Subject: Desktop robot arm for programming lessons

Hello,

We supply schools with building blocks and want to add a small block-built robot arm for Python lessons. Pupils build it by hand without tools, program it to sort coloured stacks, then take it apart and use the pieces for other builds, vehicles among them. We expect to sell 20,000 kits a year. The factory cost should stay under 45 euros, without cells.

Everything must join the blocks that schools already own: a 10 mm grid, with square sockets of 6.4 mm for studs up to 8 mm long.

The arm works on a printed A3 sheet. A stack is 20 x 20 mm, 50 mm high and weighs 9 g; please rate the arm for 20 g. The pick place lies 120 mm from the robot's centre. Three sorting spots lie on the same circle, 45 degrees to one side of the pick place and 45 and 135 degrees to the other. A fourth at 180 degrees would be welcome. The robot must read a stack's colour under ordinary room light, and move one stack in less than 10 seconds. It must not tip over while it sorts.

It runs on 4.5 V from cells that any shop sells, behind a lid that opens only with a tool. Pupils load their code by USB or wirelessly, then run it with the laptop unplugged, so they need something to press and a simple coloured display on the robot.

Pupils will block the joints, plug leads into the wrong place and put cells in backwards. None of this may damage the robot. One switch must cut power to all the motors.

The finished arm should weigh less than 600 g with cells and, when parked, stand on a cupboard shelf 350 mm high and 350 mm deep.

Could you send us a proposal?

Kind regards,
Head of products, school supplies

**Design reasoning**

**What the sheet asks of the joints**

The three required spots span 180 degrees of swing. The fourth makes it 225. The payload is small, so the arm's own weight will set the torques.

I choose four driven joints: swing, shoulder, elbow and grip. I could drive the elbow by a rod from a servo beside the shoulder. That takes perhaps 25 g off the end of the upper arm, or 0.025 x 9.81 x 0.123 = 0.03 N m at the shoulder. But it adds pivots and a rod that don't fit the grid, and pupils can no longer treat each joint by itself. The elbow servo stays at the elbow.

The controller could stand on the base. Then the shoulder, elbow and grip leads would cross the swing joint. I put it on the swing axis, turning with the arm, with the swing servo's case tied to it. Only the colour sensor's lead now crosses that joint. The cells hang 74 mm behind the axis and balance part of the arm: 0.069 kg x 9.81 x 0.074 = 0.05 N m.

**Heights from the grid**

A foot is 10 mm thick, with a 10 mm gap, a 10 mm beam and a 60 mm servo block above it. So the controller's underside is at 90. The controller is 24 high and the shoulder axis 20 above it, at 134. The upper arm is one 100 mm beam long, plus 20 at the shoulder and 10 at the elbow: 130. Its top stands 170 above the shoulder, so the parked arm is about 305 high. A second beam end to end would break the 350 limit.

At the pick place the upper arm leans 71 degrees from upright and the forearm hangs. The jaws meet the stack about 39 above the table.

**One servo for four joints**

I estimate 76 g for the upper arm, 76 g for the forearm and 46 g for the jaw with its servo. At the spots their levers, and the payload's, are about 80, 118, 108 and 99 mm. The shoulder carries 9.81 x (0.076 x 0.080 + 0.076 x 0.118 + 0.046 x 0.108 + 0.020 x 0.099) = 0.22 N m. Stretched out level, with levers of 85, 205, 255 and 260 mm, it carries 0.38. The elbow needs at most 0.14 with the forearm level. The swing only has to get the arm moving, and the grip needs 3 N x 30 mm = 0.09.

A small servo would do for the grip, but it needs its own moulds and gears. The cost aim decides: one servo block, 80,000 a year.

Its motor is a bought N20 with 1.7 mN m at stall and 0.8 A. Four spur stages give 5 x 5.55 x 4.33 x 4.33 = 521:1. At 72% efficiency that is 0.21 N m at 0.27 A, which the motor bears for long, and 0.43 at the driver's limit of 0.55 A. Unloaded it turns at 225 degrees a second.

At the limit the last gear pair carries 0.43 / 0.00585 = 74 N on teeth of module 0.3, 2.7 wide. That is 91 MPa even before the tooth's form factor, too much for plastic. Each pinion but the motor's stands directly on a wheel, with no room for a hob to run out. So the gears are stainless 420, injection moulded from powder, sintered and hardened.

The body lies between two end blocks, one driven and one free, so the shoulder and elbow carry their links on both sides. At the swing and the grip the output shaft alone takes the tilt. It runs in a sintered bronze bush, 5 x 7 x 7. The gear cover, which holds the bush and the loaded end of the gear pin, is glass-filled nylon; the other shells are ABS. A potentiometer under the output gear reads the angle.

**Studs, ribs and hollow blocks**

Seven solid beams would weigh 147 g, a quarter of the allowance. All blocks are therefore hollow and open, with floors of 1.4 mm. A mould needs draft, and a drafted socket grips badly, so pairs of ribs in each cell hold the stud, which is 0.05 larger than its window. ABS suits this light press fit. Slides form the side windows and side studs. A few kinds of block make the whole structure, so few moulds serve many pieces.

**Narrow feet**

The kit needs wheels for vehicles, so two of them, laid flat 100 mm apart, serve as feet. With their rubber tyres they are 72 mm across. A separate wide base would stand better, but costs another large mould.

With the jaws at 120 mm, the arm and payload pull forward with 0.026 kg m, and the cells and controller pull back with about 0.008. So the centre of gravity lies about 0.018 / 0.56 = 32 mm from the axis. Straight to the side, the feet reach only 35, and the robot is at the edge of tipping. At the spots, 45 degrees off the line of the feet, the sideways part is 23 mm and it stands. So the lesson code must draw the shoulder in before each swing. Pupils write their own, and stretched out level the arm puts the centre of gravity at (0.043 - 0.008) / 0.56 = 63 mm. Laid back level over the cells, it puts it at (0.035 + 0.008) / 0.56 = 77 mm. So two more beams must serve as side feet between the spots. How far they reach is still open, and so is how many studs keep them from levering off the keel. Laid back, the arm asks 0.043 x 9.81 = 0.42 N m of a joint only 20 wide. On studs 15 from its edge that is 28 N, as much as three can hold.

**Cells, leads and blocked joints**

Three AA cells give 4.5 V. Three servos at their driver's limit and the grip servo at 0.12 A, all lamps and the converter would ask 1.8 + 0.9 + 0.5 = 3.2 A; normal work takes about 1 A. A step-up converter keeps the wireless module running when the cells sag. A resettable fuse protects against a shorted lead. Ribs in the battery box keep a reversed cell off its contact, and a transistor blocks reversed current. The servo ports, at 4.5 V, have three pins and the sensor ports, at 3.3 V, four, so a lead can't enter a port of the other supply.

Each servo's driver limits its current. Its controller falls back to 0.27 A when the shaft stalls and stops the motor when a thermistor reads 60 °C.

The colour sensor stands at the front of the base, with its case about 20 mm from the stack. It reads with its two white lamps on and off, which takes out the room's light. Twenty-five lamps and two buttons on the controller serve as display and input.

**Who assembles what**

The factory closes the servos, controller, battery box and sensor with screws. In each servo, motor and potentiometer go into the middle shell from one side and the gears from the other. Four long screws then hold all three shells. The pupil builds the feet and base, adds the swing servo, controller, shoulder, upper arm, forearm and gripper, and plugs in the leads. These hang in loops that hold the slack for the joints. The cells sit behind a lid with two captive screws.

**Check against the request**

- Three spots at 120 mm: reached as drawn, but not yet by every servo. The swing needs -35.4 to 144.6 degrees and has -39 to 147. When the fixed finger steps 1.5 degrees off a stack at the last spot, 0.9 degrees are left. Trim may take 3, so the servo's limit of 93 degrees to a side must move toward its stop at 105.
- A3 sheet: met. The stacks' circle is 2 x (120 + 14) = 268 mm across, and the sheet 297.
- Fourth spot: missed. It needs more travel than the common servo has. Is it worth its own swing servo?
- 20 g payload: met. Moving it at the spots takes 0.22 N m, just over the 0.21 that the motor bears for long. Holding it takes at most 0.22 / 521 x 0.8 / 0.0017 = 0.20 A of the 0.27, as friction then helps. Stretched out level it takes 0.38 of the 0.43 at the driver's limit, for moments only.
- Under 10 seconds: met by calculation. The farthest spot takes about 330 degrees of main moves, 3 s at half the unloaded speed, plus gripping.
- No tipping: missed, until the side feet are worked out. Without them, by the estimate above, it stands only if the arm is drawn in before it swings.
- Built without tools: met, as the pupil only presses blocks and plugs together.
- Joins existing blocks: the grid of 10, the sockets of 6.4 and the studs 8 long match. The grip of the studs, 6.45 wide, is to be tested in the schools' own blocks too.
- Vehicles: open. The kit has two wheels, but a servo turns only 186 degrees and can't drive them. Do you want driven vehicles? They need a servo without a stop.
- Colour under room light: to be tested.
- USB or wireless loading, running unplugged: provided for on the controller's board, to be tested.
- 4.5 V from shop cells, lid that needs a tool: met, with three AA cells and two screws.
- Reversed cells: met by the battery box's ribs and the transistor.
- Wrong plugs: met between the two supplies, by the number of pins. Between servo ports the worst case is the grip's, whose blocks may spring apart, as shown below. That this does them no harm is to be tested.
- Blocked joints: to be tested. Held at the current limit in warm air, the driver chip would overheat; it depends on the fall-back and the thermistor. So I choose a chip that also cuts out by itself when hot.
- One switch for all motors: met, with a 6 A switch for at most 3.2 A, but there is no brake and the arm may sink. How fast it does must be measured.
- Under 600 g: I estimate 500 to 540 g, to be weighed. The side feet have 60 g left.
- Shelf: met, at about 305 high and 280 deep.
- 45 euros: not costed, and open until the moulds, the motors and the 16 sintered gears of each kit are priced. The common servo, the shared blocks and the wheels used as feet serve it.

Two places decide how hard the servos may pull. Stretched out level, the arm would pull on two studs under the shoulder with about 9 N each, and I expect a stud to let go near 10. At the driver's limit a blocked arm would make that 9 x 0.43 / 0.38 = 10 N. So the brace behind the shoulder servo has three studs instead of one, and four share the pull. Their levers from the servo's front edge add up to 100 mm instead of 40, which leaves 10 x 40 / 100 = 4 N each. With the arm laid back, the levers from the brace's rear edge add up to 60, which leaves 7 N. This half block needs one more insert for its mould.

The grip servo at its driver's limit would press with 0.43 / 0.03 = 14 N and spring the jaws' blocks apart. So the controller sends the grip port's pulses 100 times a second and the other ports' 50 times. A servo that reads the quicker pulses limits itself to 0.12 A, which gives 0.43 x 0.12 / 0.55 / 0.03 = 3 N. Plugged into another servo port, it can still spring the blocks apart, and the pupil pushes them together again.

Not yet in the model below:
- Side feet: they hold up its release.
- The servo's wider limit, which the last spot needs.
- The USB socket, wireless module, display lamps and all chips but the colour sensor: so far the boards only have room for them, and a described circuit.

design.py (build123d, millimetres) builds the pieces and their assembly, and ends with product, the parts list, where each made piece names the folder of its shop programs. Its other words: bodies: what moves as one, the first standing still; joins: how the copies of a body hold; joints: a tree, each at 0 in the pose drawn; couples: gears, screws, belts and cables; cables: drawn only; order: each copy with the way it comes from, and how far; show: about six seconds of the product at work; beside: lies by the product; yearly: how many are made in a year; spec: the ratings, loads, sizes and flows of such a product; drives: what moves each axis; tools: tool points with their payload. Part 1 of 3:

FILE: design.py
"""A teaching arm, pushed together from perforated blocks: swing, shoulder, elbow and grip, each a servo block."""
import functools
import math
from collections import namedtuple

from build123d import *


# ---------------------------------------------------------------- the arm
CONTROLLER_HEIGHT = 90          # underside of the controller above the table
SHOULDER_AHEAD = 20             # shoulder axis in front of the swing axis
UPPER_ARM = 130                 # shoulder to elbow
LEAN, DIP = 12, 27              # upper arm forward of upright, forearm below level
GRIP_AT = (-100, 50, -20)       # middle of the grip servo, on the forearm
TOOL_AT = (-130, 20, -50)       # between the jaws, on the forearm
WHEEL_BASE = 100
WORK_RADIUS = 120               # swing axis to the pick place and the sorting places
PLACES = {"red": -45, "yellow": 45, "blue": 135}     # sorting places, in degrees from the pick place; the black one at 180 is left out

# ---------------------------------------------------------------- the block system
PITCH = 10
HALF = PITCH / 2
CUBE, BEAM = 2 * PITCH, 10 * PITCH
EDGE = 0.5                      # radius on all outer edges
WALL, FLOOR, WEB, RIB = 1.3, 1.4, 1.0, 1.0
DRAFT = 0.55
SOCKET, LEAD_IN = 6.4, 0.3
GRIP = 0.05                     # a stud is this much larger than its window
STUD, MOUTH = SOCKET + GRIP, SOCKET + 0.06      # a drafted socket is wider at its mouth, and grips deeper down
STUD_LONG, STUD_SHORT, STUD_HOLLOW = 8, 4.5, 4
LAND = 2.8                      # the root of a stud and the foot of a cell are straight for this length
STUD_NOSE, NOSE = 0.8, 6
WINDOW_DEEP = 2                 # a side window is cut through the wall and the ribs on it
CELL_RIBS = 3.6                 # between the two ribs on each side of a cell, which keep a stud from twisting
BLIND_POCKET, BLIND_RIBS = 6.9, 2.6             # a socket in a case, and between its ribs
TWIN_RIBS = (3.0, 5.25)         # ribs on the partitions of an end block, from its middle
WINDOW_RIBS = 2.3               # between the two ribs of a ribbed window
TIP = 1.6                       # blunt tips of the triangle
SLOT, SLOT_PITCH = 2.4, 3.4     # slots in its slope

# ---------------------------------------------------------------- wheel and tyre
WHEEL_MODULE, WHEEL_TEETH, WHEEL_RIM = 1.5, 36, 47
WHEEL_HOLE, WHEEL_HOLE_AT = 4.5, 20
TYRE, TREADS, TREAD_WIDE, TREAD_DEEP = 72, 30, 3, 1.5

# ---------------------------------------------------------------- servo block: z along the shaft, x toward the flat face
BODY_X, BODY_Z = (-PITCH, CUBE), (-16, 14)
CAP_SEAM, GEAR_SEAM = -9, 3.7
SHELL, RECESS, CASE_RIB, CORNER_WEB = 1.2, 2.3, 1.2, 0.8
RIM, RIM_NOTCH = 1.1, 4.7
STUD_Z, PEDESTAL = -HALF, 7.2
END_BLOCK_Z = 25
ROOM_X, ROOM_Y = (-6.6, 18.8), 6.6
CASE_SCREWS = [(x, y) for x in (-5.8, 17.9) for y in (-5.85, 5.85)]
COLUMN, HEAD_BOSS, HEAD_RECESS, HEAD_DEPTH = 3.5, 5, 3.1, 1.3
SMALL_CLEAR, SMALL_PILOT, PILOT_DEEP = 1.6, 1.1, 4.5      # for tapping screws 1.4
COVER_PILOT = 1.2                                       # for the same screws in the glass-filled gear cover
CLEAR, PILOT = 2.4, 1.7                                 # for tapping screws 2.2
LIP, LIP_HIGH, LIP_PLAY = 0.95, 1.0, 0.05               # locates one shell in the next
RUN, CLOSE_RUN, END_PLAY = 0.2, 0.15, 0.1               # play in a large and a small moulded bearing, and between gears
BOSS, BOSS_GROOVE, SPIGOT, SPIGOT_LONG = 9, (4.2, 6.6), 3.6, 1.6
FLOAT_HUB, FLOAT_HUB_LONG = 11.6, 2
FLOAT_SCREW, FLOAT_PILOT = (2, 6, 5, 1.4), 1.6          # washer-head tapping screw: thread, length, head, height of the head
HUB, COLLAR, COLLAR_LONG = 8, 10.2, 3
MARK_WIDE, MARK_DEEP = (1, 1.5), 0.4                    # grooves along collar and hub
BUSH, BUSH_PRESS, BUSH_PLAY = (5, 7, 7), 0.04, 0.05     # sintered bronze bush of the output: bore, outside, length
ACCESS = 5.3                                            # bore for the driver, down the middle of an end block
LEAD, LEAD_X, LEAD_Z = 2.2, 3.2, -11.3                  # the lead, and where it leaves the cap
PINCH = 0.2                                             # a notch is this much narrower than its lead, and takes a pull on it
MOTOR_X, MOTOR_FACE = 12.6, 1.8
MOTOR_D, MOTOR_FLAT, MOTOR_LONG, MOTOR_BUSH, MOTOR_SHAFT = 12, 10, 15, 4, 1      # N20 can
MOTOR_BOSS, TAB_LONG, TABS = (5, 1), 1.5, [(-4.2, -2), (-4.2, 2)]                # rear bearing and solder tabs of the N20
MOTOR_POCKET, PIP, PIP_Y, PIP_CRUSH = 0.2, (1.8, 0.6), 4.1, 0.05                 # behind the motor: a pocket, and two pips that it crushes
HEAD_BOSS_TOP = -13.6
POT_D, POT_LONG, POT_SEAT, POT_SHAFT, POT_FLAT, POT_END_PLAY = 9, 5, 3, 1.4, 0.25, 0.3
POT_PEG, POT_PEG_AT = 1.2, (-3, 0)                      # clocks the potentiometer in the deck
POT_LEGS, LEG, LEG_HOLE = [(-3.4, y) for y in (-2, 0, 2)], 0.6, 0.8
PIN_D, PIN_LONG, PIN_Z, PIN_BOSS, GEAR_PLAY = 1.2, 11, 2.3, 3.8, 0.06            # hardened and ground pin
# Four spur stages, coarser toward the output: module, pinion teeth, wheel teeth
STAGES = [(0.2, 9, 45), (0.2, 11, 61), (0.3, 9, 39), (0.3, 9, 39)]
SHIFT, BACKLASH = 0.3, 0.15                             # pinions shifted out, wheels in; backlash in modules
RATIO = math.prod(wheel / pinion for _, pinion, wheel in STAGES)
PIN_X = round(STAGES[3][0] * (STAGES[3][1] + STAGES[3][2]) / 2, 1)
# Each stepped gear: its underside, the width of its wheel, its whole length
GEAR_Z, GEAR_WIDE, GEAR_LONG = (3.9, 5.2, 6.7), (1.0, 1.2, 1.8), (2.7, 3.4, 4.8)
GATE_AT, GATE_WELL = 3, (1.8, 0.2)                      # the gate of a gear lies in a dimple
OUTPUT_Z, OUTPUT_WIDE = 8.7, 2.7
SPLINE_TEETH, SPLINE_D, SPLINE_END = 20, (4.2, 4.8), 20.3                        # the 20-tooth spline of micro servos
HORN_SEAT, HORN_THREAD, HORN_SCREW, HORN_DRILL, HORN_DEEP = 21.5, 2, 5, 1.6, (4.5, 5.3)      # M2 screw that holds the rotary block
COUPLER, COUPLER_FLAT, COUPLER_LONG, COUPLER_GRIP = 3, 0.25, 2.2, 0.01           # flatted bush between output gear and potentiometer, 1% tight in each
CRUSH_RIB, CRUSH = 0.4, 0.09                            # two ribs on each of its flats, which are crushed by this much
LUG_R, LUG_ANGLE, TRAVEL = 6.2, 20, 210                 # stop lug on the output gear
SERVO_BOARD, SERVO_BOARD_THICK, SERVO_BOARD_CORNER = 12.2, 0.8, 3.2
MOTOR_PADS, LEAD_PADS, WIRE_HOLE = [(5, -1), (5, 1)], [(LEAD_X + k * 1.5, 4.8) for k in (-1, 0, 1)], 0.6
MOTOR_STALL, MOTOR_AMPS, MOTOR_RPM, GEARING_EFFICIENCY = 0.0017, 0.8, 19500, 0.72            # N m and A at stall on 4.5 V
RATED_AMPS, LIMIT_AMPS = 0.27, 0.55                     # what the motor bears for long (0.4 W), and where its driver cuts
GRIP_AMPS = 0.12                                        # where a servo limits itself when it drives the grip: 3 N at the jaws

# ---------------------------------------------------------------- controller: origin on the swing axis, in its underside
CASE_X, CASE_WIDE, CASE_HIGH, CASE_SEAM = (-40, 70), 70, 24, 12
CASE_WALL, CASE_SKIN, CASE_CORNER, CASE_EDGE, CASE_DRAFT = 2.0, 1.6, 3, 1, 1
CASE_LONG, CASE_MID = CASE_X[1] - CASE_X[0], sum(CASE_X) / 2
SLEEVE, SOCKET_DEEP = 8.7, 8.3
BATTERY_STUDS = [(x, y) for x in (45, 65) for y in (-15, 15)]
UNDER_SOCKETS = [(x, y) for x in (-25, -15, 15, 25) for y in (-5, 5)] + BATTERY_STUDS
TOP_SOCKETS = [(-5, y) for y in range(-25, 30, PITCH)] + [(-15, -5), (-15, 5), (5, 5)]
POSTS = [(x, s * y) for x, y in ((-24, 20), (46, 27)) for s in (-1, 1)]
POST, WELL, WELL_POST = 5.5, 4.8, 7.4
BOARD_THICK, BOARD_GAP = 1.6, 0.3
BOARD_Z = CASE_SEAM - BOARD_THICK
LAMP_X, LAMPS, LAMP_PITCH, TILE = 42, 5, 7, 5.6
LENS, LENS_THICK, LENS_LEG = 36, 1.2, 2.4
BUTTONS, BUTTON, BUTTON_FLANGE, BUTTON_PROUD, BUTTON_STROKE = [(57, -23), (57, 23)], 6.5, 8.2, 1, 0.25
BUTTON_GAP = 0.5                # flange to cover, so that the cover never presses the switch
TACT, TACT_HIGH, PLUNGER, PLUNGER_TOP, TACT_PINS = 6, 3.6, 3.5, 11, (6.5, 4.5)              # 6 x 6 x 11 tact switch
SWITCH_X, SWITCH, KNOB, SWITCH_THROW, SWITCH_PITCH = -17, (12.7, 7, 6.6), 3, 3.5, 4.7       # slide switch
Port = namedtuple("Port", "count pitch wide deep high pin_back hole plug_wide plug_long plug_in")
LEAD_PORT = Port(3, 2, 7.9, 7.6, 4.8, 6.25, 0.8, 6.7, 6.8, 4.5)             # JST PH
SENSOR_PORT = LEAD_PORT._replace(count=4, wide=9.9, plug_wide=8.7)
BATTERY_PORT = Port(2, 3, 9.65, 9.9, 4.4, 8.92, 1.02, 6.85, 14, 6.3)        # Molex Micro-Fit 3.0
PEG, PEG_BACK = 3, 4.6          # its peg in the board
RAMP_X, RAMP_WIDE, RAMP_HIGH = (-3.4, -1.2), 1.4, 1.2                       # the catch on its top
LATCH_X, LATCH_WIDE, LATCH_THICK, LATCH_BARB = (-5, 6.5), 3.4, 0.9, 0.6     # the thumb latch of its plug
LATCH_NOTCH = (4.6, 8.5)        # room in the wall for the latch to lift
SET_BACK = 0.4                  # sockets and switch behind the outer face
# Ports: place along the wall, kind, the wall that they look through
# The 4.5 V ports have three pins and the 3.3 V ports four, so that no lead fits a port of the other supply
PORTS = {"battery": (-24, BATTERY_PORT, "front"), "sensor": (-12, SENSOR_PORT, "front"), "elbow": (0, LEAD_PORT, "front"),
         "grip": (12, LEAD_PORT, "front"), "shoulder": (24, LEAD_PORT, "front"), "swing": (8, LEAD_PORT, "side"), "spare": (-15, SENSOR_PORT, "far")}
USB, USB_BELOW, USB_BACK = (8.6, 3.4), 0.7, 0.75        # opening for a USB Micro-B socket, its depth under the seam, the socket's mouth behind the outer face
USB_TONGUE = (10, 0.9)          # the board reaches into the wall under that socket
RESET_Y, RESET_HOLE = 17, (3.5, 3.5)
VENT_Z, VENTS = 19, [(7.5, "rear", (8, 2)), (RESET_Y, "rear", (2.4, 2)), (2, "far", (8, 2))]     # place along the wall, wall, size
SOUND_X, SOUND_SLOT, SOUND_SOCKET = -4, (4, 1.6), TOP_SOCKETS[0]
SWITCH_HOLE, TACT_HOLE = 1.5, 1.1

# ---------------------------------------------------------------- battery box: origin in the middle of its top
BOX_X, BOX_LONG, BOX_WIDE, BOX_HIGH, BOX_WALL = 74, 68, 56, 22, 1.6
CELL_D, CELL_LONG, CELL_PITCH, CELL_Z = 14.3, 50.3, 16.5, -9.2          # IEC LR6 (AA)
BAY_WALL, BAY_WIDE, BAY_TOP, CRADLE_X = 1.5, 46, -20.05, 14
GUIDE, POLE, POLE_X = 1.8, (5, 1, 0.25), 20     # ribs beside each contact; the raised + and - under each cell
LID_SCREWS, LID_POST, LID_BOSS = [(s * 29.5, s * CELL_PITCH / 2) for s in (-1, 1)], 6.7, 6.4
LID_THREAD, LID_SCREW, INSERT, INSERT_Z = 2, 8, (3, 4), -14.2           # M2 screws in heat-set inserts
RETAINER = (4, 0.4)             # a nylon washer on its thread keeps each screw in the lid
WIRE, WIRE_Y = 1.4, 22
STRIP, CONTACT_WIDE, CONTACT_BACK, CONTACT_FRONT, CONTACT_R = 0.25, 8, 6, 14, 0.5
CONTACT_PRELOAD, LINK_BAR, LUG_HOLE = 3, 4, 1.4
SPRING_D, SPRING_WIRE, SPRING_COILS, SPRING_FREE, SPRING_FITTED = 5, 0.5, 3, 7.2, 4.3       # 4 N on the shortest LR6, 7 N on the longest
BAY = CELL_LONG + SPRING_FITTED + 2 * STRIP     # between the walls, on the cells' axis

# ---------------------------------------------------------------- sensor block: origin in the middle of its back, z toward the work
SENSOR_AT = (-80, 0, 40)
SENSOR_LONG, SENSOR_WIDE, SENSOR_HIGH, SENSOR_WALL = 4 * PITCH, CUBE, PITCH, 1.4
SENSOR_STUD, SENSOR_SCREWS = (-HALF, -HALF), [(-11, -4), (11, 4)]
SENSOR_BOARD, SENSOR_BOARD_Z = (34, 14, 1.0), 2.8
SENSOR_PADS = [(-14, k * 1.5) for k in (-1.5, -0.5, 0.5, 1.5)]
EYE, EYE_HIGH, EYE_TUNNEL = 2, 0.65, 3.6                                # APDS-9251 colour sensor, in a tunnel that shades it from the lamps
LED_D, LED_FLANGE, LED_HIGH, LED_PITCH, LED_HOLE, LED_X = 3, 3.8, 5.2, 2.54, 0.9, 5.8        # two white 3 mm lamps light the workpiece

AXES = {"+x": (1, 0, 0), "-x": (-1, 0, 0), "+y": (0, 1, 0), "-y": (0, -1, 0), "+z": (0, 0, 1), "-z": (0, 0, -1)}
ON, UNDER = (Align.CENTER, Align.CENTER, Align.MIN), (Align.CENTER, Align.CENTER, Align.MAX)


# ================================================================ features that many pieces share
def facing(at, way):
    """A place on a face: z points out of it."""
    return Plane(at, z_dir=AXES[way], x_dir=(1, 0, 0) if "z" in way else (0, 0, 1)).location


def slab(x, y, z):
    """A box between two values on each axis."""
    return Solid.make_box(*(abs(b - a) for a, b in (x, y, z)), Plane((min(x), min(y), min(z))))


def drafted(sketch, z0, z1, angle=DRAFT):
    """The sketch at height z0, drawn to z1 and narrowing on the way."""
    with BuildPart() as body:
        extrude(sketch.moved(Location((0, 0, z0))), amount=z1 - z0, dir=(0, 0, 1))
        sides = [f for f in body.faces() if abs(f.normal_at().Z) < 0.01]
        draft(sides, Plane.XY.offset(z0), math.copysign(angle, z1 - z0))
    return body.part


def discs(places, d):
    with BuildSketch() as sketch:
        with Locations(*places):
            Circle(d / 2)
    return sketch.sketch


def pads(places, long, wide, corner=0):
    with BuildSketch() as sketch:
        with Locations(*places):
            RectangleRounded(long, wide, corner) if corner else Rectangle(long, wide)
    return sketch.sketch


def posts(places, d, z0, z1):
    """Round posts or holes with draft, d across at z0."""
    one = drafted(discs([(0, 0)], d), z0, z1)
    return [one.moved(Location(at)) for at in places]


def pins(places, d, z0, z1):
    """Round pins or holes without draft."""
    return [Solid.make_cylinder(d / 2, abs(z1 - z0), Plane((x, y, min(z0, z1)))) for x, y in places]


def funnels(places, d, z, deep):
    """Lead-ins of 45 degrees on bores of diameter d whose mouths lie at z; they reach to z + deep."""
    return [Solid.make_cone(d / 2 + abs(deep), d / 2, abs(deep), Plane((x, y, z), z_dir=(0, 0, deep))) for x, y in places]


def end_chamfer(d, z, size):
    """What a chamfer takes off the upper end, at z, of a shaft, pinion or spline of diameter d."""
    with BuildPart() as ring:
        with BuildSketch(Plane.XZ):
            Polygon((d / 2 - size, z), (d / 2 + 0.1, z - size - 0.1), (d / 2 + 0.1, z), align=None)
        revolve(axis=Axis.Z)
    return ring.part


@functools.cache
def stud(long=STUD_LONG):
    """A hollow square stud on z = 0: a land and a drafted shank that grip, and a tapered nose."""
    nose = long - STUD_NOSE
    shank = STUD - 2 * (nose - LAND) * math.tan(math.radians(DRAFT))
    with BuildPart() as body:
        Box(STUD, STUD, LAND, align=ON)
        add(drafted(pads([(0, 0)], STUD, STUD), LAND, nose))
        add(drafted(pads([(0, 0)], shank, shank), nose, long, math.degrees(math.atan((shank - NOSE) / 2 / STUD_NOSE))))
        add(drafted(pads([(0, 0)], STUD_HOLLOW, STUD_HOLLOW), long, 0, 1), mode=Mode.SUBTRACT)
    return body.part


@functools.cache
def lead_in(size):
    return drafted(pads([(0, 0)], size + 2 * LEAD_IN, size + 2 * LEAD_IN), 0, -LEAD_IN, 45)


@functools.cache
def window(deep=WINDOW_DEEP):
    """A socket through a wall whose outer face is z = 0."""
    with BuildPart() as body:
        Box(SOCKET, SOCKET, deep, align=UNDER)
        add(lead_in(SOCKET))
    return body.part


@functools.cache
def ribbed_window(deep=WINDOW_DEEP):
    """A window that is wider on its -y side, where two ribs grip the stud."""
    with BuildSketch() as section:
        Rectangle(SOCKET, SOCKET)
        with Locations((0, -SOCKET / 2)):
            Rectangle(SOCKET, 2 * RIB)
        with Locations((0, -(SOCKET + RIB) / 2)):
            with GridLocations(WINDOW_RIBS, 0, 2, 1):
                Rectangle(RIB, RIB, mode=Mode.SUBTRACT)
    with BuildPart() as body:
        extrude(section.sketch, amount=min(deep, LAND), dir=(0, 0, -1))
        if deep > LAND:
            add(drafted(section.sketch, -LAND, -deep))
        add(lead_in(SOCKET))
    return body.part


@functools.cache
def cell(reach, depth, twin=None, apart=CELL_RIBS):
    """One square of an open face, mouth at z = 0; two ribs on each side grip a stud that comes from above, from below or from a side.
    reach: to the walls on -x, +x, -y, +y. twin: the quarter of an end block, whose plain outer walls grip instead."""
    with BuildSketch() as room:
        Polygon((-reach[0], -reach[2]), (reach[1], -reach[2]), (reach[1], reach[3]), (-reach[0], reach[3]), align=None)
        for side in (-1, 1):
            for axis in (0, 1):
                for along in [twin[1 - axis] * (r - HALF) for r in TWIN_RIBS] if twin else (-apart / 2, apart / 2):
                    at, size = (side * (MOUTH / 2 + 1), along), (2, RIB)
                    with Locations(at[::-1] if axis else at):
                        Rectangle(*(size[::-1] if axis else size), mode=Mode.SUBTRACT)
    foot = min(depth, PITCH - FLOOR)
    with BuildPart() as body:
        add(drafted(room.sketch, 0, LAND - foot))
        section = body.faces().sort_by(Axis.Z)[0]
        extrude(section, amount=LAND)
        if depth > foot:
            add(drafted(section.moved(Location((0, 0, foot - LAND))), -foot, -depth))
        add(lead_in(SOCKET))
    return body.part


def blind_socket():
    """A socket in a case whose outer face is z = 0."""
    return cell((BLIND_POCKET / 2,) * 4, SOCKET_DEEP, apart=BLIND_RIBS)


def block_cell(size, x, y, depth, twin=False):
    """The cell round x, y of a block of that size, about its own middle."""
    wall = HALF - MOUTH / 2 if twin else WALL
    reach = tuple(min(HALF - WEB / 2, across / 2 - wall - side * at) for across, at in zip(size, (x, y)) for side in (-1, 1))
    return cell(reach, depth, (x / HALF, y / HALF) if twin else None)


@functools.cache
def gear_outline(module, teeth, shift=0.0, backlash=BACKLASH):
    """Involute teeth of 20 degrees, the first centred on +x."""
    angle = math.radians(20)
    pitch = module * teeth / 2
    base, tip, root = pitch * math.cos(angle), pitch + module * (1 + shift), pitch - module * (1.25 - shift)
    foot = base if root < base - 0.1 * module else root

    def involute(r):
        return math.tan(t := math.acos(min(base / r, 1))) - t

    def flank(r, tooth, side):
        half = (math.pi / 2 + 2 * shift * math.tan(angle) - backlash / 2) / teeth + involute(pitch) - involute(r)
        turn = 2 * math.pi * tooth / teeth + side * half
        return r * math.cos(turn), r * math.sin(turn)

    edges = []
    for k in range(teeth):
        for side in (-1, 1):
            edges.append(Edge.make_three_point_arc(*(flank(r, k, side) for r in (foot, (foot + tip) / 2, tip))))
            if foot > root:
                edges.append(Edge.make_line(flank(root, k, side), flank(foot, k, side)))
        edges.append(Edge.make_line(flank(tip, k, -1), flank(tip, k, 1)))
        edges.append(Edge.make_line(flank(root, k, 1), flank(root, k + 1, -1)))
    with BuildSketch() as outline:
        make_face(edges)
    return outline.sketch


# ================================================================ blocks: open face toward +z, origin in the middle
def pinwheel(z, hand=1):
    """One window in each side, all to the same hand."""
    return [((PITCH * x - hand * HALF * y, PITCH * y + hand * HALF * x, z), way) for way, (x, y, up) in AXES.items() if not up]


def floor_places(height, *places):
    return [((x, y, -height / 2), "-z") for x, y in places]


SIDE_STUD, CUBE_STUD = ((PITCH, -HALF, 0), "+x"), ((PITCH, -HALF, -HALF), "+x")
HALF_WINDOWS = pinwheel(0) + [((-PITCH, HALF, 0), "-x")]
BEAM_STEPS = range(-45, 50, CUBE)
BEAM_STUD = (BEAM / 2 - HALF, -HALF)
# Each kind of block: size, windows, studs
KINDS = {
    "cube": ((CUBE, CUBE, CUBE),
             [w for w in pinwheel(HALF) + pinwheel(-HALF, -1) if w != CUBE_STUD] + floor_places(CUBE, (HALF, HALF), (-HALF, -HALF)),
             [CUBE_STUD]),
    "half_a": ((CUBE, CUBE, PITCH), HALF_WINDOWS + floor_places(PITCH, (HALF, -HALF)), floor_places(PITCH, (-HALF, HALF))),
    "half_b": ((CUBE, CUBE, PITCH), HALF_WINDOWS + floor_places(PITCH, (HALF, HALF), (-HALF, -HALF)), [SIDE_STUD]),
    "half_c": ((CUBE, CUBE, PITCH), HALF_WINDOWS + floor_places(PITCH, (HALF, -HALF)), [SIDE_STUD] + floor_places(PITCH, (-HALF, HALF))),
    "half_d": ((CUBE, CUBE, PITCH), HALF_WINDOWS + floor_places(PITCH, (HALF, -HALF)), floor_places(PITCH, (-HALF, HALF), (-HALF, -HALF), (HALF, HALF))),
    "end": ((CUBE, CUBE, PITCH), pinwheel(0, -1), [((PITCH, HALF, 0), "+x")]),
    "beam": ((BEAM, CUBE, PITCH),
             [w for x in BEAM_STEPS for w in (((x + PITCH, PITCH, 0), "+y"), ((x, -PITCH, 0), "-y"))]
             + floor_places(PITCH, *(at for x in BEAM_STEPS for at in ((x, HALF), (x + PITCH, -HALF)) if at != BEAM_STUD))
             + [((-BEAM / 2, -HALF, 0), "-x"), ((-BEAM / 2, HALF, 0), "-x"), ((BEAM / 2, HALF, 0), "+x")],
             [((*BEAM_STUD, HALF), "+z")]),
    "triangle": ((CUBE, CUBE, CUBE),
                 [((-PITCH, y, -HALF), "-x") for y in (-HALF, HALF)] + floor_places(CUBE, (-HALF, HALF))
                 + [((-HALF, PITCH, -HALF), "+y"), ((-HALF, -PITCH, -HALF), "-y")],
                 floor_places(CUBE, (-HALF, -HALF))),
}


def low_sockets(kind):
    """In a tall block the lower windows lead into ribbed sockets of their own, on which the cells above end."""
    return [(at, way) for at, way in KINDS[kind][1] if at[2] == -HALF and way in {"cube": ("+x", "-x", "+y", "-y"), "triangle": ("-x",)}.get(kind, ())]


def windows(kind):
    """The windows of a block, each with the side that it opens to; a ribbed one is wider toward the block's middle."""
    def one(at, way):
        if (at, way) in low_sockets(kind):
            return ribbed_window(HALF + SOCKET / 2).moved(Rot(0, 0, 180 if kind == "triangle" and at[1] < 0 else 0))
        if way == "-z":
            return window(WINDOW_DEEP if low_sockets(kind) else FLOOR)
        return ribbed_window() if kind == "end" else window()
    return [(way, one(at, way).moved(facing(at, way))) for at, way in KINDS[kind][1]]


def studs(kind):
    return [stud().moved(facing(at, way)) for at, way in KINDS[kind][2]]


def turned_cell():
    """Under the beam's stud the cell opens to the other face."""
    x, y = BEAM_STUD
    return block_cell(KINDS["beam"][0], x, -y, PITCH - FLOOR).moved(Location((x, y, -HALF), (180, 0, 0)))


def cells(kind):
    size = KINDS[kind][0]
    squares = [(x, y) for x in range(int(HALF - size[0] / 2), 0 if kind == "triangle" else size[0] // 2, PITCH) for y in (-HALF, HALF)]
    short = [(x - HALF * AXES[way][0], y - HALF * AXES[way][1]) for (x, y, _), way in low_sockets(kind)]
    return [turned_cell() if (kind, at) == ("beam", BEAM_STUD) else
            block_cell(size, *at, CUBE - HALF - SOCKET / 2 + 0.1 if at in short else size[2] - FLOOR, kind == "end").moved(Location((*at, size[2] / 2)))
            for at in squares]


@functools.cache
def block(kind):
    with BuildPart() as body:
        Box(*KINDS[kind][0])
        fillet(body.edges(), EDGE)
        add(cells(kind), mode=Mode.SUBTRACT)
        add([tool for _, tool in windows(kind)], mode=Mode.SUBTRACT)
        add(studs(kind))
    return body.part


def make_cube():
    return block("cube")


def make_half_a():
    """Stud on the face."""
    return block("half_a")


def make_half_b():
    """Stud on the side."""
    return block("half_b")


def make_half_c():
    """Studs on face and side."""
    return block("half_c")


def make_half_d():
    """Three studs on the face, to hold the shoulder down."""
    return block("half_d")


def make_beam():
    return block("beam")


def make_triangle():
    with BuildPart() as body:
        with BuildSketch(Plane.XZ):
            Polygon((-PITCH, -PITCH), (PITCH, -PITCH), (PITCH, TIP - PITCH), (TIP - PITCH, PITCH), (-PITCH, PITCH), align=None)
        extrude(amount=PITCH, both=True)
        fillet(body.edges(), EDGE)
        add(cells("triangle"), mode=Mode.SUBTRACT)
        slot = drafted(pads([(4, 0)], 7, SLOT), HALF, FLOOR - PITCH)
        with GridLocations(0, SLOT_PITCH, 1, 5):
            add(slot, mode=Mode.SUBTRACT)
        add([tool for _, tool in windows("triangle")], mode=Mode.SUBTRACT)
        add(studs("triangle"))
    return body.part


# ================================================================ feet
WHEEL_SOCKETS = [(x, y) for x in range(-15, 20, PITCH) for y in range(-15, 20, PITCH) if abs(x * y) < 225]


def wheel_windows():
    return [window(FLOOR).moved(facing((x, y, 0), "-z")) for x, y in WHEEL_SOCKETS]


def make_wheel():
    """A spur gear with twelve sockets; its closed face is z = 0."""
    with BuildSketch() as between:
        Circle(WHEEL_RIM / 2)
        for turn in (0, 90):
            Rectangle(4 * PITCH + WEB, CUBE + WEB, rotation=turn, mode=Mode.SUBTRACT)
    with BuildPart() as wheel:
        add(drafted(gear_outline(WHEEL_MODULE, WHEEL_TEETH), PITCH, 0))
        with Locations(*((x, y, PITCH) for x, y in WHEEL_SOCKETS)):
            add(cell((HALF - WEB / 2,) * 4, PITCH - FLOOR), mode=Mode.SUBTRACT)
        add([drafted(face, PITCH, FLOOR) for face in between.faces()], mode=Mode.SUBTRACT)
        add(wheel_windows(), mode=Mode.SUBTRACT)
        with PolarLocations(WHEEL_HOLE_AT, 4, 45):
            Cylinder(WHEEL_HOLE / 2, FLOOR, align=ON, mode=Mode.SUBTRACT)
    return wheel.part


def make_tyre():
    """Stretched over the wheel's teeth, whose flanks it follows; the two rows of the tread are staggered."""
    with BuildPart() as tyre:
        Cylinder(TYRE / 2, PITCH, align=ON)
        chamfer(tyre.edges().filter_by(GeomType.CIRCLE), 1)
        extrude(gear_outline(WHEEL_MODULE, WHEEL_TEETH, -0.08), amount=PITCH, mode=Mode.SUBTRACT)
        for z0, z1, start in ((0, HALF - 0.5, 0), (PITCH, HALF + 0.5, 180 / TREADS)):
            groove = drafted(pads([(0, 0)], 2 * TREAD_DEEP, TREAD_WIDE), z0, z1, 2)
            with PolarLocations(TYRE / 2, TREADS, start):
                add(groove, mode=Mode.SUBTRACT)
    return tyre.part


# ================================================================ servo block
DECK_Z, ROOF_Z, CAP_FLOOR = GEAR_SEAM - SHELL, BODY_Z[1] - SHELL, BODY_Z[0] + SHELL
MOTOR_BACK, END_FACE = MOTOR_FACE - MOTOR_LONG, END_BLOCK_Z - HALF
COLLAR_TOP = BODY_Z[1] + COLLAR_LONG
BUSH_Z, JOURNAL = COLLAR_TOP - BUSH[2], BUSH[0] - BUSH_PLAY
CUP = BUSH[1] + 2 * CLOSE_RUN       # the bush reaches into a cup in the output gear
SERVO_BOARD_Z = CAP_SEAM - 0.1 + SERVO_BOARD_THICK
BODY_STUDS = [((BODY_X[0], -HALF, STUD_Z), "-x"), ((CUBE - HALF, PITCH, STUD_Z), "+y"), ((CUBE - HALF, -PITCH, STUD_Z), "-y")]


@functools.cache
def servo_body():
    """The three shells as one: a flat face, and three faces with a rim and crossing ribs."""
    inner, tip = PITCH - RECESS, PITCH - CORNER_WEB
    with BuildPart() as recesses:
        with BuildSketch(Plane.XY.offset(CAP_FLOOR)):
            Polygon((CUBE - RIM, inner), (CUBE - RIM, PITCH), (-tip, PITCH), (RECESS - tip, inner), align=None)
            mirror(about=Plane.XZ)
            Polygon((-PITCH, -tip), (-inner, RECESS - tip), (-inner, tip - RECESS), (-PITCH, tip), align=None)
            with Locations((0, 0), (PITCH, 0)):
                Rectangle(CASE_RIB, 2 * CUBE, mode=Mode.SUBTRACT)
            Rectangle(2 * CUBE, CASE_RIB, mode=Mode.SUBTRACT)
        extrude(amount=ROOF_Z - CAP_FLOOR)
        with Locations(*((0, 0, STUD_Z + side * (STUD_Z - CAP_SEAM - CASE_RIB / 2)) for side in (-1, 1))):
            Box(3 * CUBE, 3 * CUBE, CASE_RIB, mode=Mode.SUBTRACT)
        add(pins(CASE_SCREWS, HEAD_BOSS, CAP_FLOOR, HEAD_BOSS_TOP), mode=Mode.SUBTRACT)
    with BuildPart() as body:
        add(slab(BODY_X, (-PITCH, PITCH), BODY_Z))
        fillet(body.edges(), EDGE)
        add(recesses.solids(), mode=Mode.SUBTRACT)
    return body.part


def servo_slice(z0, z1):
    return servo_body() & slab((-CUBE, 2 * CUBE), (-CUBE, CUBE), (z0, z1))


def servo_room(column=COLUMN, motor_ribs=False):
    with BuildSketch() as room:
        with Locations((sum(ROOM_X) / 2, 0)):
            Rectangle(ROOM_X[1] - ROOM_X[0], 2 * ROOM_Y)
        with Locations(*CASE_SCREWS):
            Circle(column / 2, mode=Mode.SUBTRACT)
        if motor_ribs:
            with Locations(*((MOTOR_X, side * (MOTOR_FLAT / 2 + 1.06)) for side in (-1, 1))):
                Rectangle(SHELL, 2, mode=Mode.SUBTRACT)
    return room.sketch


def lip(x, y, z):
    with BuildPart() as bar:
        add(slab(x, y, (z, z + LIP_HIGH)))
        chamfer(bar.faces().sort_by(Axis.Z)[-1].edges(), LEAD_IN)
    return bar.part


def lead_notch():
    half = (LEAD - PINCH) / 2
    return slab((LEAD_X - half, LEAD_X + half), (-PITCH + RECESS, 1 - ROOM_Y), (LEAD_Z - LEAD / 2, CAP_SEAM))


def head_recesses(grow=0):
    """The case screws' heads lie under the cap's face; two of the recesses open to the flat side."""
    z = (BODY_Z[0], BODY_Z[0] + HEAD_DEPTH + grow)
    return pins(CASE_SCREWS, HEAD_RECESS + grow, *z) + [slab((x, BODY_X[1]), (y - 1.1 - grow, y + 1.1 + grow), z) for x, y in CASE_SCREWS if x > 0]


def make_servo_cap():
    """The end shell, with the boss that the floating block runs on."""
    boss_end = -END_FACE + 2 * END_PLAY
    with BuildPart() as cap:
        add(servo_slice(BODY_Z[0], CAP_SEAM))
        add(drafted(servo_room(), CAP_SEAM, HEAD_BOSS_TOP), mode=Mode.SUBTRACT)
        add(drafted(servo_room(HEAD_BOSS), CAP_SEAM, CAP_FLOOR) & slab(BODY_X, (-PITCH, PITCH), (CAP_FLOOR, HEAD_BOSS_TOP)), mode=Mode.SUBTRACT)
        add(slab((MOTOR_X - MOTOR_D / 2, MOTOR_X + MOTOR_BOSS[0] / 2), (-3, 3), (CAP_FLOOR - MOTOR_POCKET, CAP_FLOOR)), mode=Mode.SUBTRACT)
        with Locations(*((MOTOR_X, side * PIP_Y, CAP_FLOOR) for side in (-1, 1))):      # the pips hold the motor on its seat
            Cone(PIP[0] / 2, PIP[1] / 2, MOTOR_BACK + PIP_CRUSH - CAP_FLOOR, align=ON)
        for side in (-1, 1):    # lips beside the motor, on a footing
            y = (side * (ROOM_Y - LIP_PLAY - LIP), side * (ROOM_Y - LIP_PLAY))
            with BuildSketch() as footing:
                with Locations((MOTOR_X - 3.5, side * ROOM_Y)):
                    Rectangle(4, 2 * (LIP + LIP_PLAY + 0.1))
            add(drafted(footing.sketch, CAP_FLOOR, CAP_SEAM) & slab(BODY_X, (-ROOM_Y - 0.5, ROOM_Y + 0.5), BODY_Z))
            add(lip((MOTOR_X - 5.3, MOTOR_X - 1.7), y, CAP_SEAM))
        for at, size in (((ROOM_X[0] + 0.5, 0), (2, SHELL + 0.1)), ((0, ROOM_Y - 0.5), (SHELL + 0.1, 2))):      # the board rests on two ribs
            add(drafted(pads([at], *size), CAP_FLOOR, SERVO_BOARD_Z - SERVO_BOARD_THICK))
        add(posts([(0, 0)], BOSS + 0.04, BODY_Z[0], boss_end))
        add(pins([(0, 0)], SPIGOT, boss_end, boss_end - SPIGOT_LONG))
        chamfer(cap.edges().filter_by(GeomType.CIRCLE).filter_by_position(Axis.Z, boss_end - 0.01, boss_end + 0.01).sort_by(SortBy.RADIUS)[-1], LEAD_IN)
        add(posts([(0, 0)], BOSS_GROOVE[1], CAP_FLOOR, boss_end + SHELL), mode=Mode.SUBTRACT)
        add(posts([(0, 0)], BOSS_GROOVE[0], boss_end + SHELL, CAP_FLOOR + 2))
        add(posts([(0, 0)], FLOAT_PILOT + 0.05, boss_end - SPIGOT_LONG, CAP_FLOOR + 1), mode=Mode.SUBTRACT)
        add(posts(CASE_SCREWS, SMALL_CLEAR, CAP_SEAM, BODY_Z[0]), mode=Mode.SUBTRACT)
        add(head_recesses(), mode=Mode.SUBTRACT)
        add(lead_notch(), mode=Mode.SUBTRACT)
    return cap.part


def make_servo_middle():
    """The shell with the four studs; its deck carries motor, potentiometer and gear pin."""
    edge = ROOM_Y - LIP_PLAY
    with BuildPart() as middle:
        add(servo_slice(CAP_SEAM, GEAR_SEAM))
        add(drafted(servo_room(motor_ribs=True), CAP_SEAM, DECK_Z), mode=Mode.SUBTRACT)
        add(slab((PIN_X - 2, ROOM_X[1]), (-3.5, 3.5), (MOTOR_FACE, DECK_Z)))       # the motor's seat
        with Locations((0, 0, DECK_Z)):     # four ribs hold the potentiometer
            Box(SHELL, 2 * ROOM_Y, POT_SEAT, align=UNDER)
            Box(-2 * ROOM_X[0], SHELL, POT_SEAT, align=UNDER)
            Cylinder((POT_D - 0.06) / 2, POT_SEAT, align=UNDER, mode=Mode.SUBTRACT)
        for x, z in zip((PIN_X, 0), GEAR_Z):
            add(pins([(x, 0)], PIN_BOSS, GEAR_SEAM, z - END_PLAY))
        add([lip((0, MOTOR_X), (side * (edge - LIP), side * edge), GEAR_SEAM) for side in (-1, 1)])
        add(lip((ROOM_X[0] + LIP_PLAY, ROOM_X[0] + LIP_PLAY + LIP), (-3, 3), GEAR_SEAM))
        add(lip((ROOM_X[1] - LIP_PLAY - 2 * LIP, ROOM_X[1] - LIP_PLAY), (-3, 3), GEAR_SEAM))
        half = (LEAD - PINCH) / 2 - LIP_PLAY      # a tongue shuts the cap's notch over the lead
        add(slab((LEAD_X - half, LEAD_X + half), (RECESS - PITCH, -ROOM_Y), (LEAD_Z + LEAD / 2 - PINCH, CAP_SEAM)))
        for at, d, z, deep in (((MOTOR_X, 0), MOTOR_BUSH + 0.04, MOTOR_FACE, GEAR_SEAM), ((0, 0), POT_SHAFT + CLOSE_RUN, DECK_Z, GEAR_Z[1]),
                               (POT_PEG_AT, POT_PEG + 0.04, DECK_Z, GEAR_SEAM), ((PIN_X, 0), PIN_D - 0.011, GEAR_Z[0] - END_PLAY, PIN_Z)):
            add(pins([at], d, z, deep) + funnels([at], d, z, math.copysign(LEAD_IN, deep - z)), mode=Mode.SUBTRACT)
        for seam in (CAP_SEAM, GEAR_SEAM):
            add(posts(CASE_SCREWS, SMALL_CLEAR, seam, (CAP_SEAM + GEAR_SEAM) / 2), mode=Mode.SUBTRACT)
        with Locations(*(facing(*place) for place in BODY_STUDS)):
            Box(PEDESTAL, PEDESTAL, RECESS, align=UNDER)
            add(stud(STUD_SHORT))
        with Locations(facing((BODY_X[1], HALF, STUD_Z), "+x")):
            add(stud())
    return middle.part


def sector(r0, r1, angle, turn=0):
    """Part of a ring, that many degrees wide about the direction turn."""
    with BuildSketch() as ring:
        with BuildLine():
            inner, outer = (CenterArc((0, 0), r, turn - angle / 2, angle) for r in (r0, r1))
            Line(inner @ 0, outer @ 0)
            Line(inner @ 1, outer @ 1)
        make_face()
    return ring.sketch


def marks(d, wide, z0, z1):
    """A groove on each side of a collar or hub of diameter d."""
    return [slab((-wide / 2, wide / 2), (side * (d / 2 - MARK_DEEP), side * d), (z0, z1)) for side in (-1, 1)]


def make_servo_cover():
    """The gear cover, of glass-filled nylon: the collar that holds the output's bush, the loaded seat of the gear pin, and the stop of the output gear."""
    top, seat = GEAR_Z[2] + GEAR_LONG[2] + END_PLAY, BUSH[1] - BUSH_PRESS
    with BuildPart() as cover:
        add(servo_slice(GEAR_SEAM, BODY_Z[1]))
        add(drafted(servo_room(), GEAR_SEAM, ROOF_Z), mode=Mode.SUBTRACT)
        add(pins([(0, 0)], COLLAR, BODY_Z[1], COLLAR_TOP))
        add(marks(COLLAR, MARK_WIDE[0], BODY_Z[1], COLLAR_TOP), mode=Mode.SUBTRACT)
        with BuildSketch(Plane.XY.offset(top)):
            add(sector(CUP / 2, LUG_R + RUN, 360 - TRAVEL - LUG_ANGLE))
        extrude(amount=ROOF_Z - top)
        add(pins([(0, 0)], seat, ROOF_Z, COLLAR_TOP) + funnels([(0, 0)], seat, COLLAR_TOP, -LEAD_IN), mode=Mode.SUBTRACT)
        add(pins([(PIN_X, 0)], PIN_BOSS, top, ROOF_Z))
        add(pins([(PIN_X, 0)], PIN_D + 0.02, top, PIN_Z + PIN_LONG + END_PLAY) + funnels([(PIN_X, 0)], PIN_D + 0.02, top, LEAD_IN), mode=Mode.SUBTRACT)
        add(posts(CASE_SCREWS, COVER_PILOT, GEAR_SEAM, GEAR_SEAM + PILOT_DEEP), mode=Mode.SUBTRACT)
        with Locations(*((x, y, GEAR_SEAM) for x, y in CASE_SCREWS)):
            Cone(SMALL_CLEAR / 2, SMALL_CLEAR / 2 - LEAD_IN, LEAD_IN, rotation=(0, 0, 45), align=ON, mode=Mode.SUBTRACT)
        with Locations(*((-PITCH, side * PITCH, GEAR_SEAM) for side in (-1, 1))):      # a lead can be laid in these notches
            Box(LEAD * 2, LEAD * 2, RIM_NOTCH, align=ON, mode=Mode.SUBTRACT)
    return cover.part


def make_bush():
    """Pressed in flush with the collar; it takes the joint's tilt, and its ends the thrust."""
    with BuildPart() as bush:
        Cylinder(BUSH[1] / 2, BUSH[2], align=ON)
        Cylinder(BUSH[0] / 2, BUSH[2], align=ON, mode=Mode.SUBTRACT)
        chamfer(bush.edges().filter_by(GeomType.CIRCLE), 0.2)
    return bush.part


def spline(grow=0):
    """Straight teeth: the rotary block goes on in steps of 18 degrees."""
    step, (root, tip) = 360 / SPLINE_TEETH, SPLINE_D
    corners = [(d / 2 + grow, math.radians(k * step + part * step)) for k in range(SPLINE_TEETH)
               for d, part in ((root, -0.33), (tip, -0.14), (tip, 0.14), (root, 0.33))]
    with BuildSketch() as outline:
        Polygon(*((r * math.cos(a), r * math.sin(a)) for r, a in corners), align=None)
    return outline.sketch


def make_rotary_block():
    """The driven end block: a splined hub under four sockets. The hub's end bears on the bush."""
    nose, seat = COLLAR_TOP + END_PLAY / 2 - END_BLOCK_Z, HORN_SEAT - END_BLOCK_Z
    end = SPLINE_END - END_BLOCK_Z
    with BuildPart() as end_block:
        add(block("end"))
        add(pins([(0, 0)], HUB, -HALF, nose))
        add(marks(HUB, MARK_WIDE[1], -HALF, nose), mode=Mode.SUBTRACT)
        add(pins([(0, 0)], ACCESS + RIB, -HALF, seat))
        with BuildSketch(Plane.XY.offset(nose)):
            add(spline(0.02))
        extrude(amount=end - nose, mode=Mode.SUBTRACT)
        add(funnels([(0, 0)], SPLINE_D[0] - 0.1, nose, 2 * LEAD_IN), mode=Mode.SUBTRACT)
        add(pins([(0, 0)], HORN_THREAD + RUN, end, 0), mode=Mode.SUBTRACT)
        add(posts([(0, 0)], ACCESS, HALF, seat), mode=Mode.SUBTRACT)
    return end_block.part


def make_floating_block():
    """The free end block: its hub runs on the cap's boss, and its ledge under the screw's washer head."""
    with BuildPart() as end_block:
        add(block("end"))
        add(pins([(0, 0)], FLOAT_HUB, -HALF, -HALF - FLOAT_HUB_LONG))
        add(pins([(0, 0)], BOSS + RUN, -HALF, -HALF - FLOAT_HUB_LONG), mode=Mode.SUBTRACT)
        add(pins([(0, 0)], SPIGOT + CLOSE_RUN, -HALF, 0) + funnels([(0, 0)], SPIGOT + CLOSE_RUN, -HALF, LEAD_IN), mode=Mode.SUBTRACT)
        add(posts([(0, 0)], ACCESS, HALF, SPIGOT_LONG - 4 * END_PLAY - HALF), mode=Mode.SUBTRACT)
    return end_block.part


def gate_well():
    return pins([(0, GATE_AT)], GATE_WELL[0], 0, GATE_WELL[1])


def stepped_gear(k, shaft):
    """The wheel of one stage under the pinion of the next, free on its shaft; the pinion's chamfer leads the next wheel into mesh."""
    module, teeth, _ = STAGES[k + 1]
    with BuildPart() as gear:
        extrude(gear_outline(STAGES[k][0], STAGES[k][2], -SHIFT), amount=GEAR_WIDE[k])
        extrude(gear_outline(module, teeth, SHIFT), amount=GEAR_LONG[k])
        add(end_chamfer(module * (teeth + 2 + 2 * SHIFT), GEAR_LONG[k], LEAD_IN), mode=Mode.SUBTRACT)
        add(pins([(0, 0)], shaft + GEAR_PLAY, 0, GEAR_LONG[k]) + funnels([(0, 0)], shaft + GEAR_PLAY, 0, LEAD_IN), mode=Mode.SUBTRACT)
        add(gate_well(), mode=Mode.SUBTRACT)
    return gear.part


def make_first_gear():
    return stepped_gear(0, PIN_D)


def make_second_gear():
    return stepped_gear(1, POT_SHAFT)


def make_third_gear():
    return stepped_gear(2, PIN_D)


def flatted(d, flat=POT_FLAT):
    with BuildSketch() as section:
        Circle(d / 2)
        with Locations((d - flat, 0)):
            Rectangle(d, d, mode=Mode.SUBTRACT)
    return section.sketch


def coupler_mouth():
    return funnels([(0, 0)], POT_SHAFT - 2 * LEAD_IN - 0.1, 0, 2 * LEAD_IN)


def make_coupler():
    """It fits the output gear's pocket one way only, which squeezes it on to the potentiometer's flat: the angle is read without play."""
    with BuildPart() as coupler:
        extrude(flatted(COUPLER, COUPLER_FLAT), amount=COUPLER_LONG)
        pocket = COUPLER * (1 - COUPLER_GRIP) / 2 - COUPLER_FLAT
        add(pins([(pocket + CRUSH - CRUSH_RIB / 2, side * 0.4) for side in (-1, 1)], CRUSH_RIB, 0, COUPLER_LONG))
        add(end_chamfer(COUPLER, COUPLER_LONG, LEAD_IN + 0.1), mode=Mode.SUBTRACT)
        extrude(flatted(POT_SHAFT * (1 - COUPLER_GRIP)), amount=COUPLER_LONG, mode=Mode.SUBTRACT)
        add(pins([(POT_SHAFT / 2 - POT_FLAT - CRUSH + CRUSH_RIB / 2, side * 0.3) for side in (-1, 1)], CRUSH_RIB, 0, COUPLER_LONG))
        add(coupler_mouth(), mode=Mode.SUBTRACT)
    return coupler.part


@functools.cache
def output_blank():
    """The output gear before its thread is cut: cupped wheel, stop lug, journal and spline, and a pocket for the coupler."""
    floor = BUSH_Z - END_PLAY / 2 - OUTPUT_Z
    end = SPLINE_END - OUTPUT_Z
    with BuildPart() as gear:
        extrude(gear_outline(STAGES[3][0], STAGES[3][2], -SHIFT), amount=OUTPUT_WIDE)
        extrude(sector(BUSH[1] / 2, LUG_R, LUG_ANGLE, 180), amount=ROOF_Z - 2 * END_PLAY - OUTPUT_Z)
        add(pins([(0, 0)], CUP, floor, end), mode=Mode.SUBTRACT)
        Cylinder(JOURNAL / 2, COLLAR_TOP - OUTPUT_Z, align=ON)
        extrude(spline(), amount=end)
        add(end_chamfer(SPLINE_D[1], end, LEAD_IN + 0.1), mode=Mode.SUBTRACT)
        extrude(flatted(COUPLER * (1 - COUPLER_GRIP), COUPLER_FLAT), amount=COUPLER_LONG, mode=Mode.SUBTRACT)
        add(gate_well(), mode=Mode.SUBTRACT)
    return gear.part


def make_output_gear():
    end = SPLINE_END - OUTPUT_Z
    with BuildPart() as gear:
        add(output_blank())
        add(pins([(0, 0)], HORN_THREAD, end, end - HORN_DEEP[0]), mode=Mode.SUBTRACT)
        add(pins([(0, 0)], HORN_DRILL, end, end - HORN_DEEP[1]), mode=Mode.SUBTRACT)
    return gear.part


def servo_board_outline():
    a, c = SERVO_BOARD / 2, SERVO_BOARD_CORNER
    return [(a, -a), (a, a), (c - a, a), (-a, a - c), (-a, c - a), (c - a, -a)]


def make_servo_board():
    with BuildPart() as board:
        with BuildSketch():
            Polygon(*servo_board_outline(), align=None)
            add(discs(POT_LEGS, LEG_HOLE), mode=Mode.SUBTRACT)
            add(discs(MOTOR_PADS + LEAD_PADS, WIRE_HOLE), mode=Mode.SUBTRACT)
        extrude(amount=SERVO_BOARD_THICK)
    return board.part


def make_motor_can():
    """Its front face is z = 0."""
    with BuildPart() as can:
        with BuildSketch():
            Circle(MOTOR_D / 2)
            Rectangle(MOTOR_D, MOTOR_FLAT, mode=Mode.INTERSECT)
        extrude(amount=-MOTOR_LONG)
        chamfer(can.faces().sort_by(Axis.Z)[-1].edges(), 0.3)
        Cylinder(MOTOR_BUSH / 2, 1, align=ON)
        add(pins([(0, 0)], MOTOR_BOSS[0], -MOTOR_LONG, -MOTOR_LONG - MOTOR_BOSS[1]))
        with Locations(*((x, y, -MOTOR_LONG) for x, y in TABS)):
            Box(1.5, 0.3, TAB_LONG, align=UNDER)
        add(pins([(0, 0)], MOTOR_SHAFT + 0.04, 1 - MOTOR_LONG, 1), mode=Mode.SUBTRACT)
    return can.part


def make_motor_rotor():
    start, end = GEAR_Z[0] - 0.2 - MOTOR_FACE, GEAR_Z[0] + GEAR_WIDE[0] + 0.3 - MOTOR_FACE
    with BuildPart() as rotor:
        add(pins([(0, 0)], MOTOR_SHAFT, 1 - MOTOR_LONG + END_PLAY, end))
        with BuildSketch(Plane.XY.offset(start)):
            add(gear_outline(STAGES[0][0], STAGES[0][1], SHIFT))
        extrude(amount=end - start)
    return rotor.part


def make_pot_body():
    """Its face under the deck is z = 0."""
    with BuildPart() as pot:
        Cylinder(POT_D / 2, POT_LONG, align=UNDER)
        chamfer(pot.edges().sort_by(Axis.Z)[-1], LEAD_IN)
        add(pins([POT_PEG_AT], POT_PEG, 0, SHELL - 0.2))
        add(pins(POT_LEGS, LEG, -POT_LONG, CAP_SEAM - 1 - DECK_Z))
        add(pins([(0, 0)], POT_SHAFT + 0.04, 1 - POT_LONG, 0), mode=Mode.SUBTRACT)
    return pot.part

def make_pot_shaft():
    with BuildPart() as shaft:
        add(pins([(0, 0)], POT_SHAFT, 1 - POT_LONG + POT_END_PLAY, OUTPUT_Z - END_PLAY - DECK_Z))
        extrude(flatted(POT_SHAFT), amount=OUTPUT_Z + COUPLER_LONG - 2 * END_PLAY - DECK_Z)
        chamfer(shaft.faces().sort_by(Axis.Z)[-1].edges(), 0.15)
    return shaft.part


def make_gear_pin():
    with BuildPart() as pin:
        Cylinder(PIN_D / 2, PIN_LONG, align=ON)
        chamfer(pin.edges().filter_by(GeomType.CIRCLE), 0.1)
    return pin.part


def pan_screw(d, long, head, high, point):
    """A pan head with a cross recess on z = 0, the shank toward -z."""
    with BuildPart() as screw:
        with BuildSketch(Plane.XZ):
            with BuildLine():
                Polyline((head / 3, high), (0, high), (0, -long), (d / 2 - point / 2, -long), (d / 2, point - long), (d / 2, 0), (head / 2, 0), (head / 2, high / 2))
                TangentArc((head / 2, high / 2), (head / 3, high), tangent=(0, 1))
            make_face()
        revolve(axis=Axis.Z)
        with Locations((0, 0, high)):
            for turn in (0, 90):
                Box(head / 2, head / 8, high * 0.6, rotation=(0, 0, turn), align=UNDER, mode=Mode.SUBTRACT)
    return screw.part


def make_case_screw():
    return pan_screw(1.4, 22, 2.7, 1.16, 1.1)


def make_sensor_screw():
    return pan_screw(1.4, 6, 2.7, 1.16, 1.1)


def make_floating_screw():
    d, long, head, high = FLOAT_SCREW
    with BuildPart() as screw:
        add(pan_screw(d, long, head - 1.5, high, 0.8 * d))
        Cylinder(head / 2, high / 3, align=ON)
    return screw.part


def make_long_screw():
    return pan_screw(2.2, 9.5, 4.2, 1.83, 1.76)


def make_lid_screw():
    return pan_screw(LID_THREAD, LID_SCREW, 4.0, 1.6, 0.24)


def make_horn_screw():
    return pan_screw(HORN_THREAD, HORN_SCREW, 4.0, 1.6, 0.24)


# ================================================================ controller
def case_outline(inset=0):
    return pads([(CASE_MID, 0)], CASE_LONG - 2 * inset, CASE_WIDE - 2 * inset, max(CASE_CORNER - inset, 1))


def wall_place(along, wall):
    """A place on the board at a wall: x points out through the wall, from the front of a socket."""
    x, y, turn = {"front": (CASE_X[0] + SET_BACK, along, 180), "rear": (CASE_X[1] - SET_BACK, along, 0),
                  "side": (along, SET_BACK - CASE_WIDE / 2, -90), "far": (along, CASE_WIDE / 2 - SET_BACK, 90)}[wall]
    return Location((x, y, CASE_SEAM), (0, 0, turn))


def port_pins(kind):
    return [(-kind.pin_back, (k - (kind.count - 1) / 2) * kind.pitch) for k in range(kind.count)]


def port_pegs(kind):
    return [(-PEG_BACK, 0)] if kind == BATTERY_PORT else []


SWITCH_PLACE = wall_place(SWITCH_X, "side") * Location((-CASE_WALL, 0, 0))
SWITCH_PINS = [(1.5 - SWITCH[1], k * SWITCH_PITCH) for k in (-1, 0, 1)]
TACT_LEGS = [(a * TACT_PINS[0] / 2, b * TACT_PINS[1] / 2) for a in (-1, 1) for b in (-1, 1)]
LAMP_PLACES = [(LAMP_X + (i - LAMPS // 2) * LAMP_PITCH, (j - LAMPS // 2) * LAMP_PITCH) for i in range(LAMPS) for j in range(LAMPS)]


def wall_notches():
    """Openings for the ports, the battery plug's latch, the switch, the USB socket, the reset key and the buzzer's sound; all start at the seam."""
    def notch(place, wide, high):
        return drafted(pads([(-0.5, 0)], 2 * CASE_WALL + 1, wide), 0, high, CASE_DRAFT).moved(place)
    return ([notch(wall_place(along, wall), kind.wide + 0.6, kind.high + 0.3) for along, kind, wall in PORTS.values()]
            + [notch(wall_place(PORTS["battery"][0], "front"), *LATCH_NOTCH),
               notch(wall_place(SWITCH_X, "side"), KNOB + SWITCH_THROW + 0.8, (SWITCH[2] + KNOB) / 2 + 0.3),
               notch(wall_place(0, "rear"), *USB), notch(wall_place(RESET_Y, "rear"), *RESET_HOLE), notch(wall_place(SOUND_X, "side"), *SOUND_SLOT)])


def vent(along, wall, size, out=SET_BACK):
    """A slot through the cover's wall, from its inner face outward."""
    z = VENT_Z - CASE_SEAM
    return slab((SET_BACK - CASE_WALL - 0.3, out), (-size[0] / 2, size[0] / 2), (z - size[1] / 2, z + size[1] / 2)).moved(wall_place(along, wall))


def usb_pocket():
    """Room in the tray's wall for the board's tongue, and for the mouth of the USB socket."""
    half, inner = USB_TONGUE[0] / 2 + USB_TONGUE[1] + 2 * BOARD_GAP, CASE_X[1] - CASE_WALL
    return [slab((inner - 1, inner + LIP), (-half, half), (BOARD_Z, CASE_SEAM + LIP_HIGH)),
            slab((inner, CASE_X[1]), (-USB[0] / 2, USB[0] / 2), (CASE_SEAM - USB_BELOW, CASE_SEAM))]


def under_holes():
    """Sockets and screw wells in the underside."""
    return [blind_socket().moved(facing((*at, 0), "-z")) for at in UNDER_SOCKETS] + posts(POSTS, WELL, 0, BOARD_Z - CASE_SKIN)


def top_holes():
    return [blind_socket().moved(facing((*at, CASE_HIGH), "+z")) for at in TOP_SOCKETS]


def make_controller_tray():
    with BuildPart() as tray:
        add(drafted(case_outline(), CASE_SEAM, 0, CASE_DRAFT))
        fillet(tray.faces().sort_by(Axis.Z)[0].edges(), CASE_EDGE)
        with BuildSketch(Plane.XY.offset(CASE_SEAM)):
            add(case_outline(CASE_WALL - LIP))
        extrude(amount=LIP_HIGH)
        add(drafted(case_outline(CASE_WALL), CASE_SEAM + LIP_HIGH, CASE_SKIN, CASE_DRAFT), mode=Mode.SUBTRACT)
        sleeve = drafted(pads([(0, 0)], SLEEVE, SLEEVE, EDGE), CASE_SKIN, BOARD_Z)      # the board lies on sleeves and posts
        with Locations(*UNDER_SOCKETS):
            add(sleeve)
        add(posts(POSTS, WELL_POST, CASE_SKIN, BOARD_Z))
        add(under_holes() + wall_notches() + usb_pocket(), mode=Mode.SUBTRACT)
        add(pins(POSTS, CLEAR, 0, BOARD_Z), mode=Mode.SUBTRACT)
    return tray.part
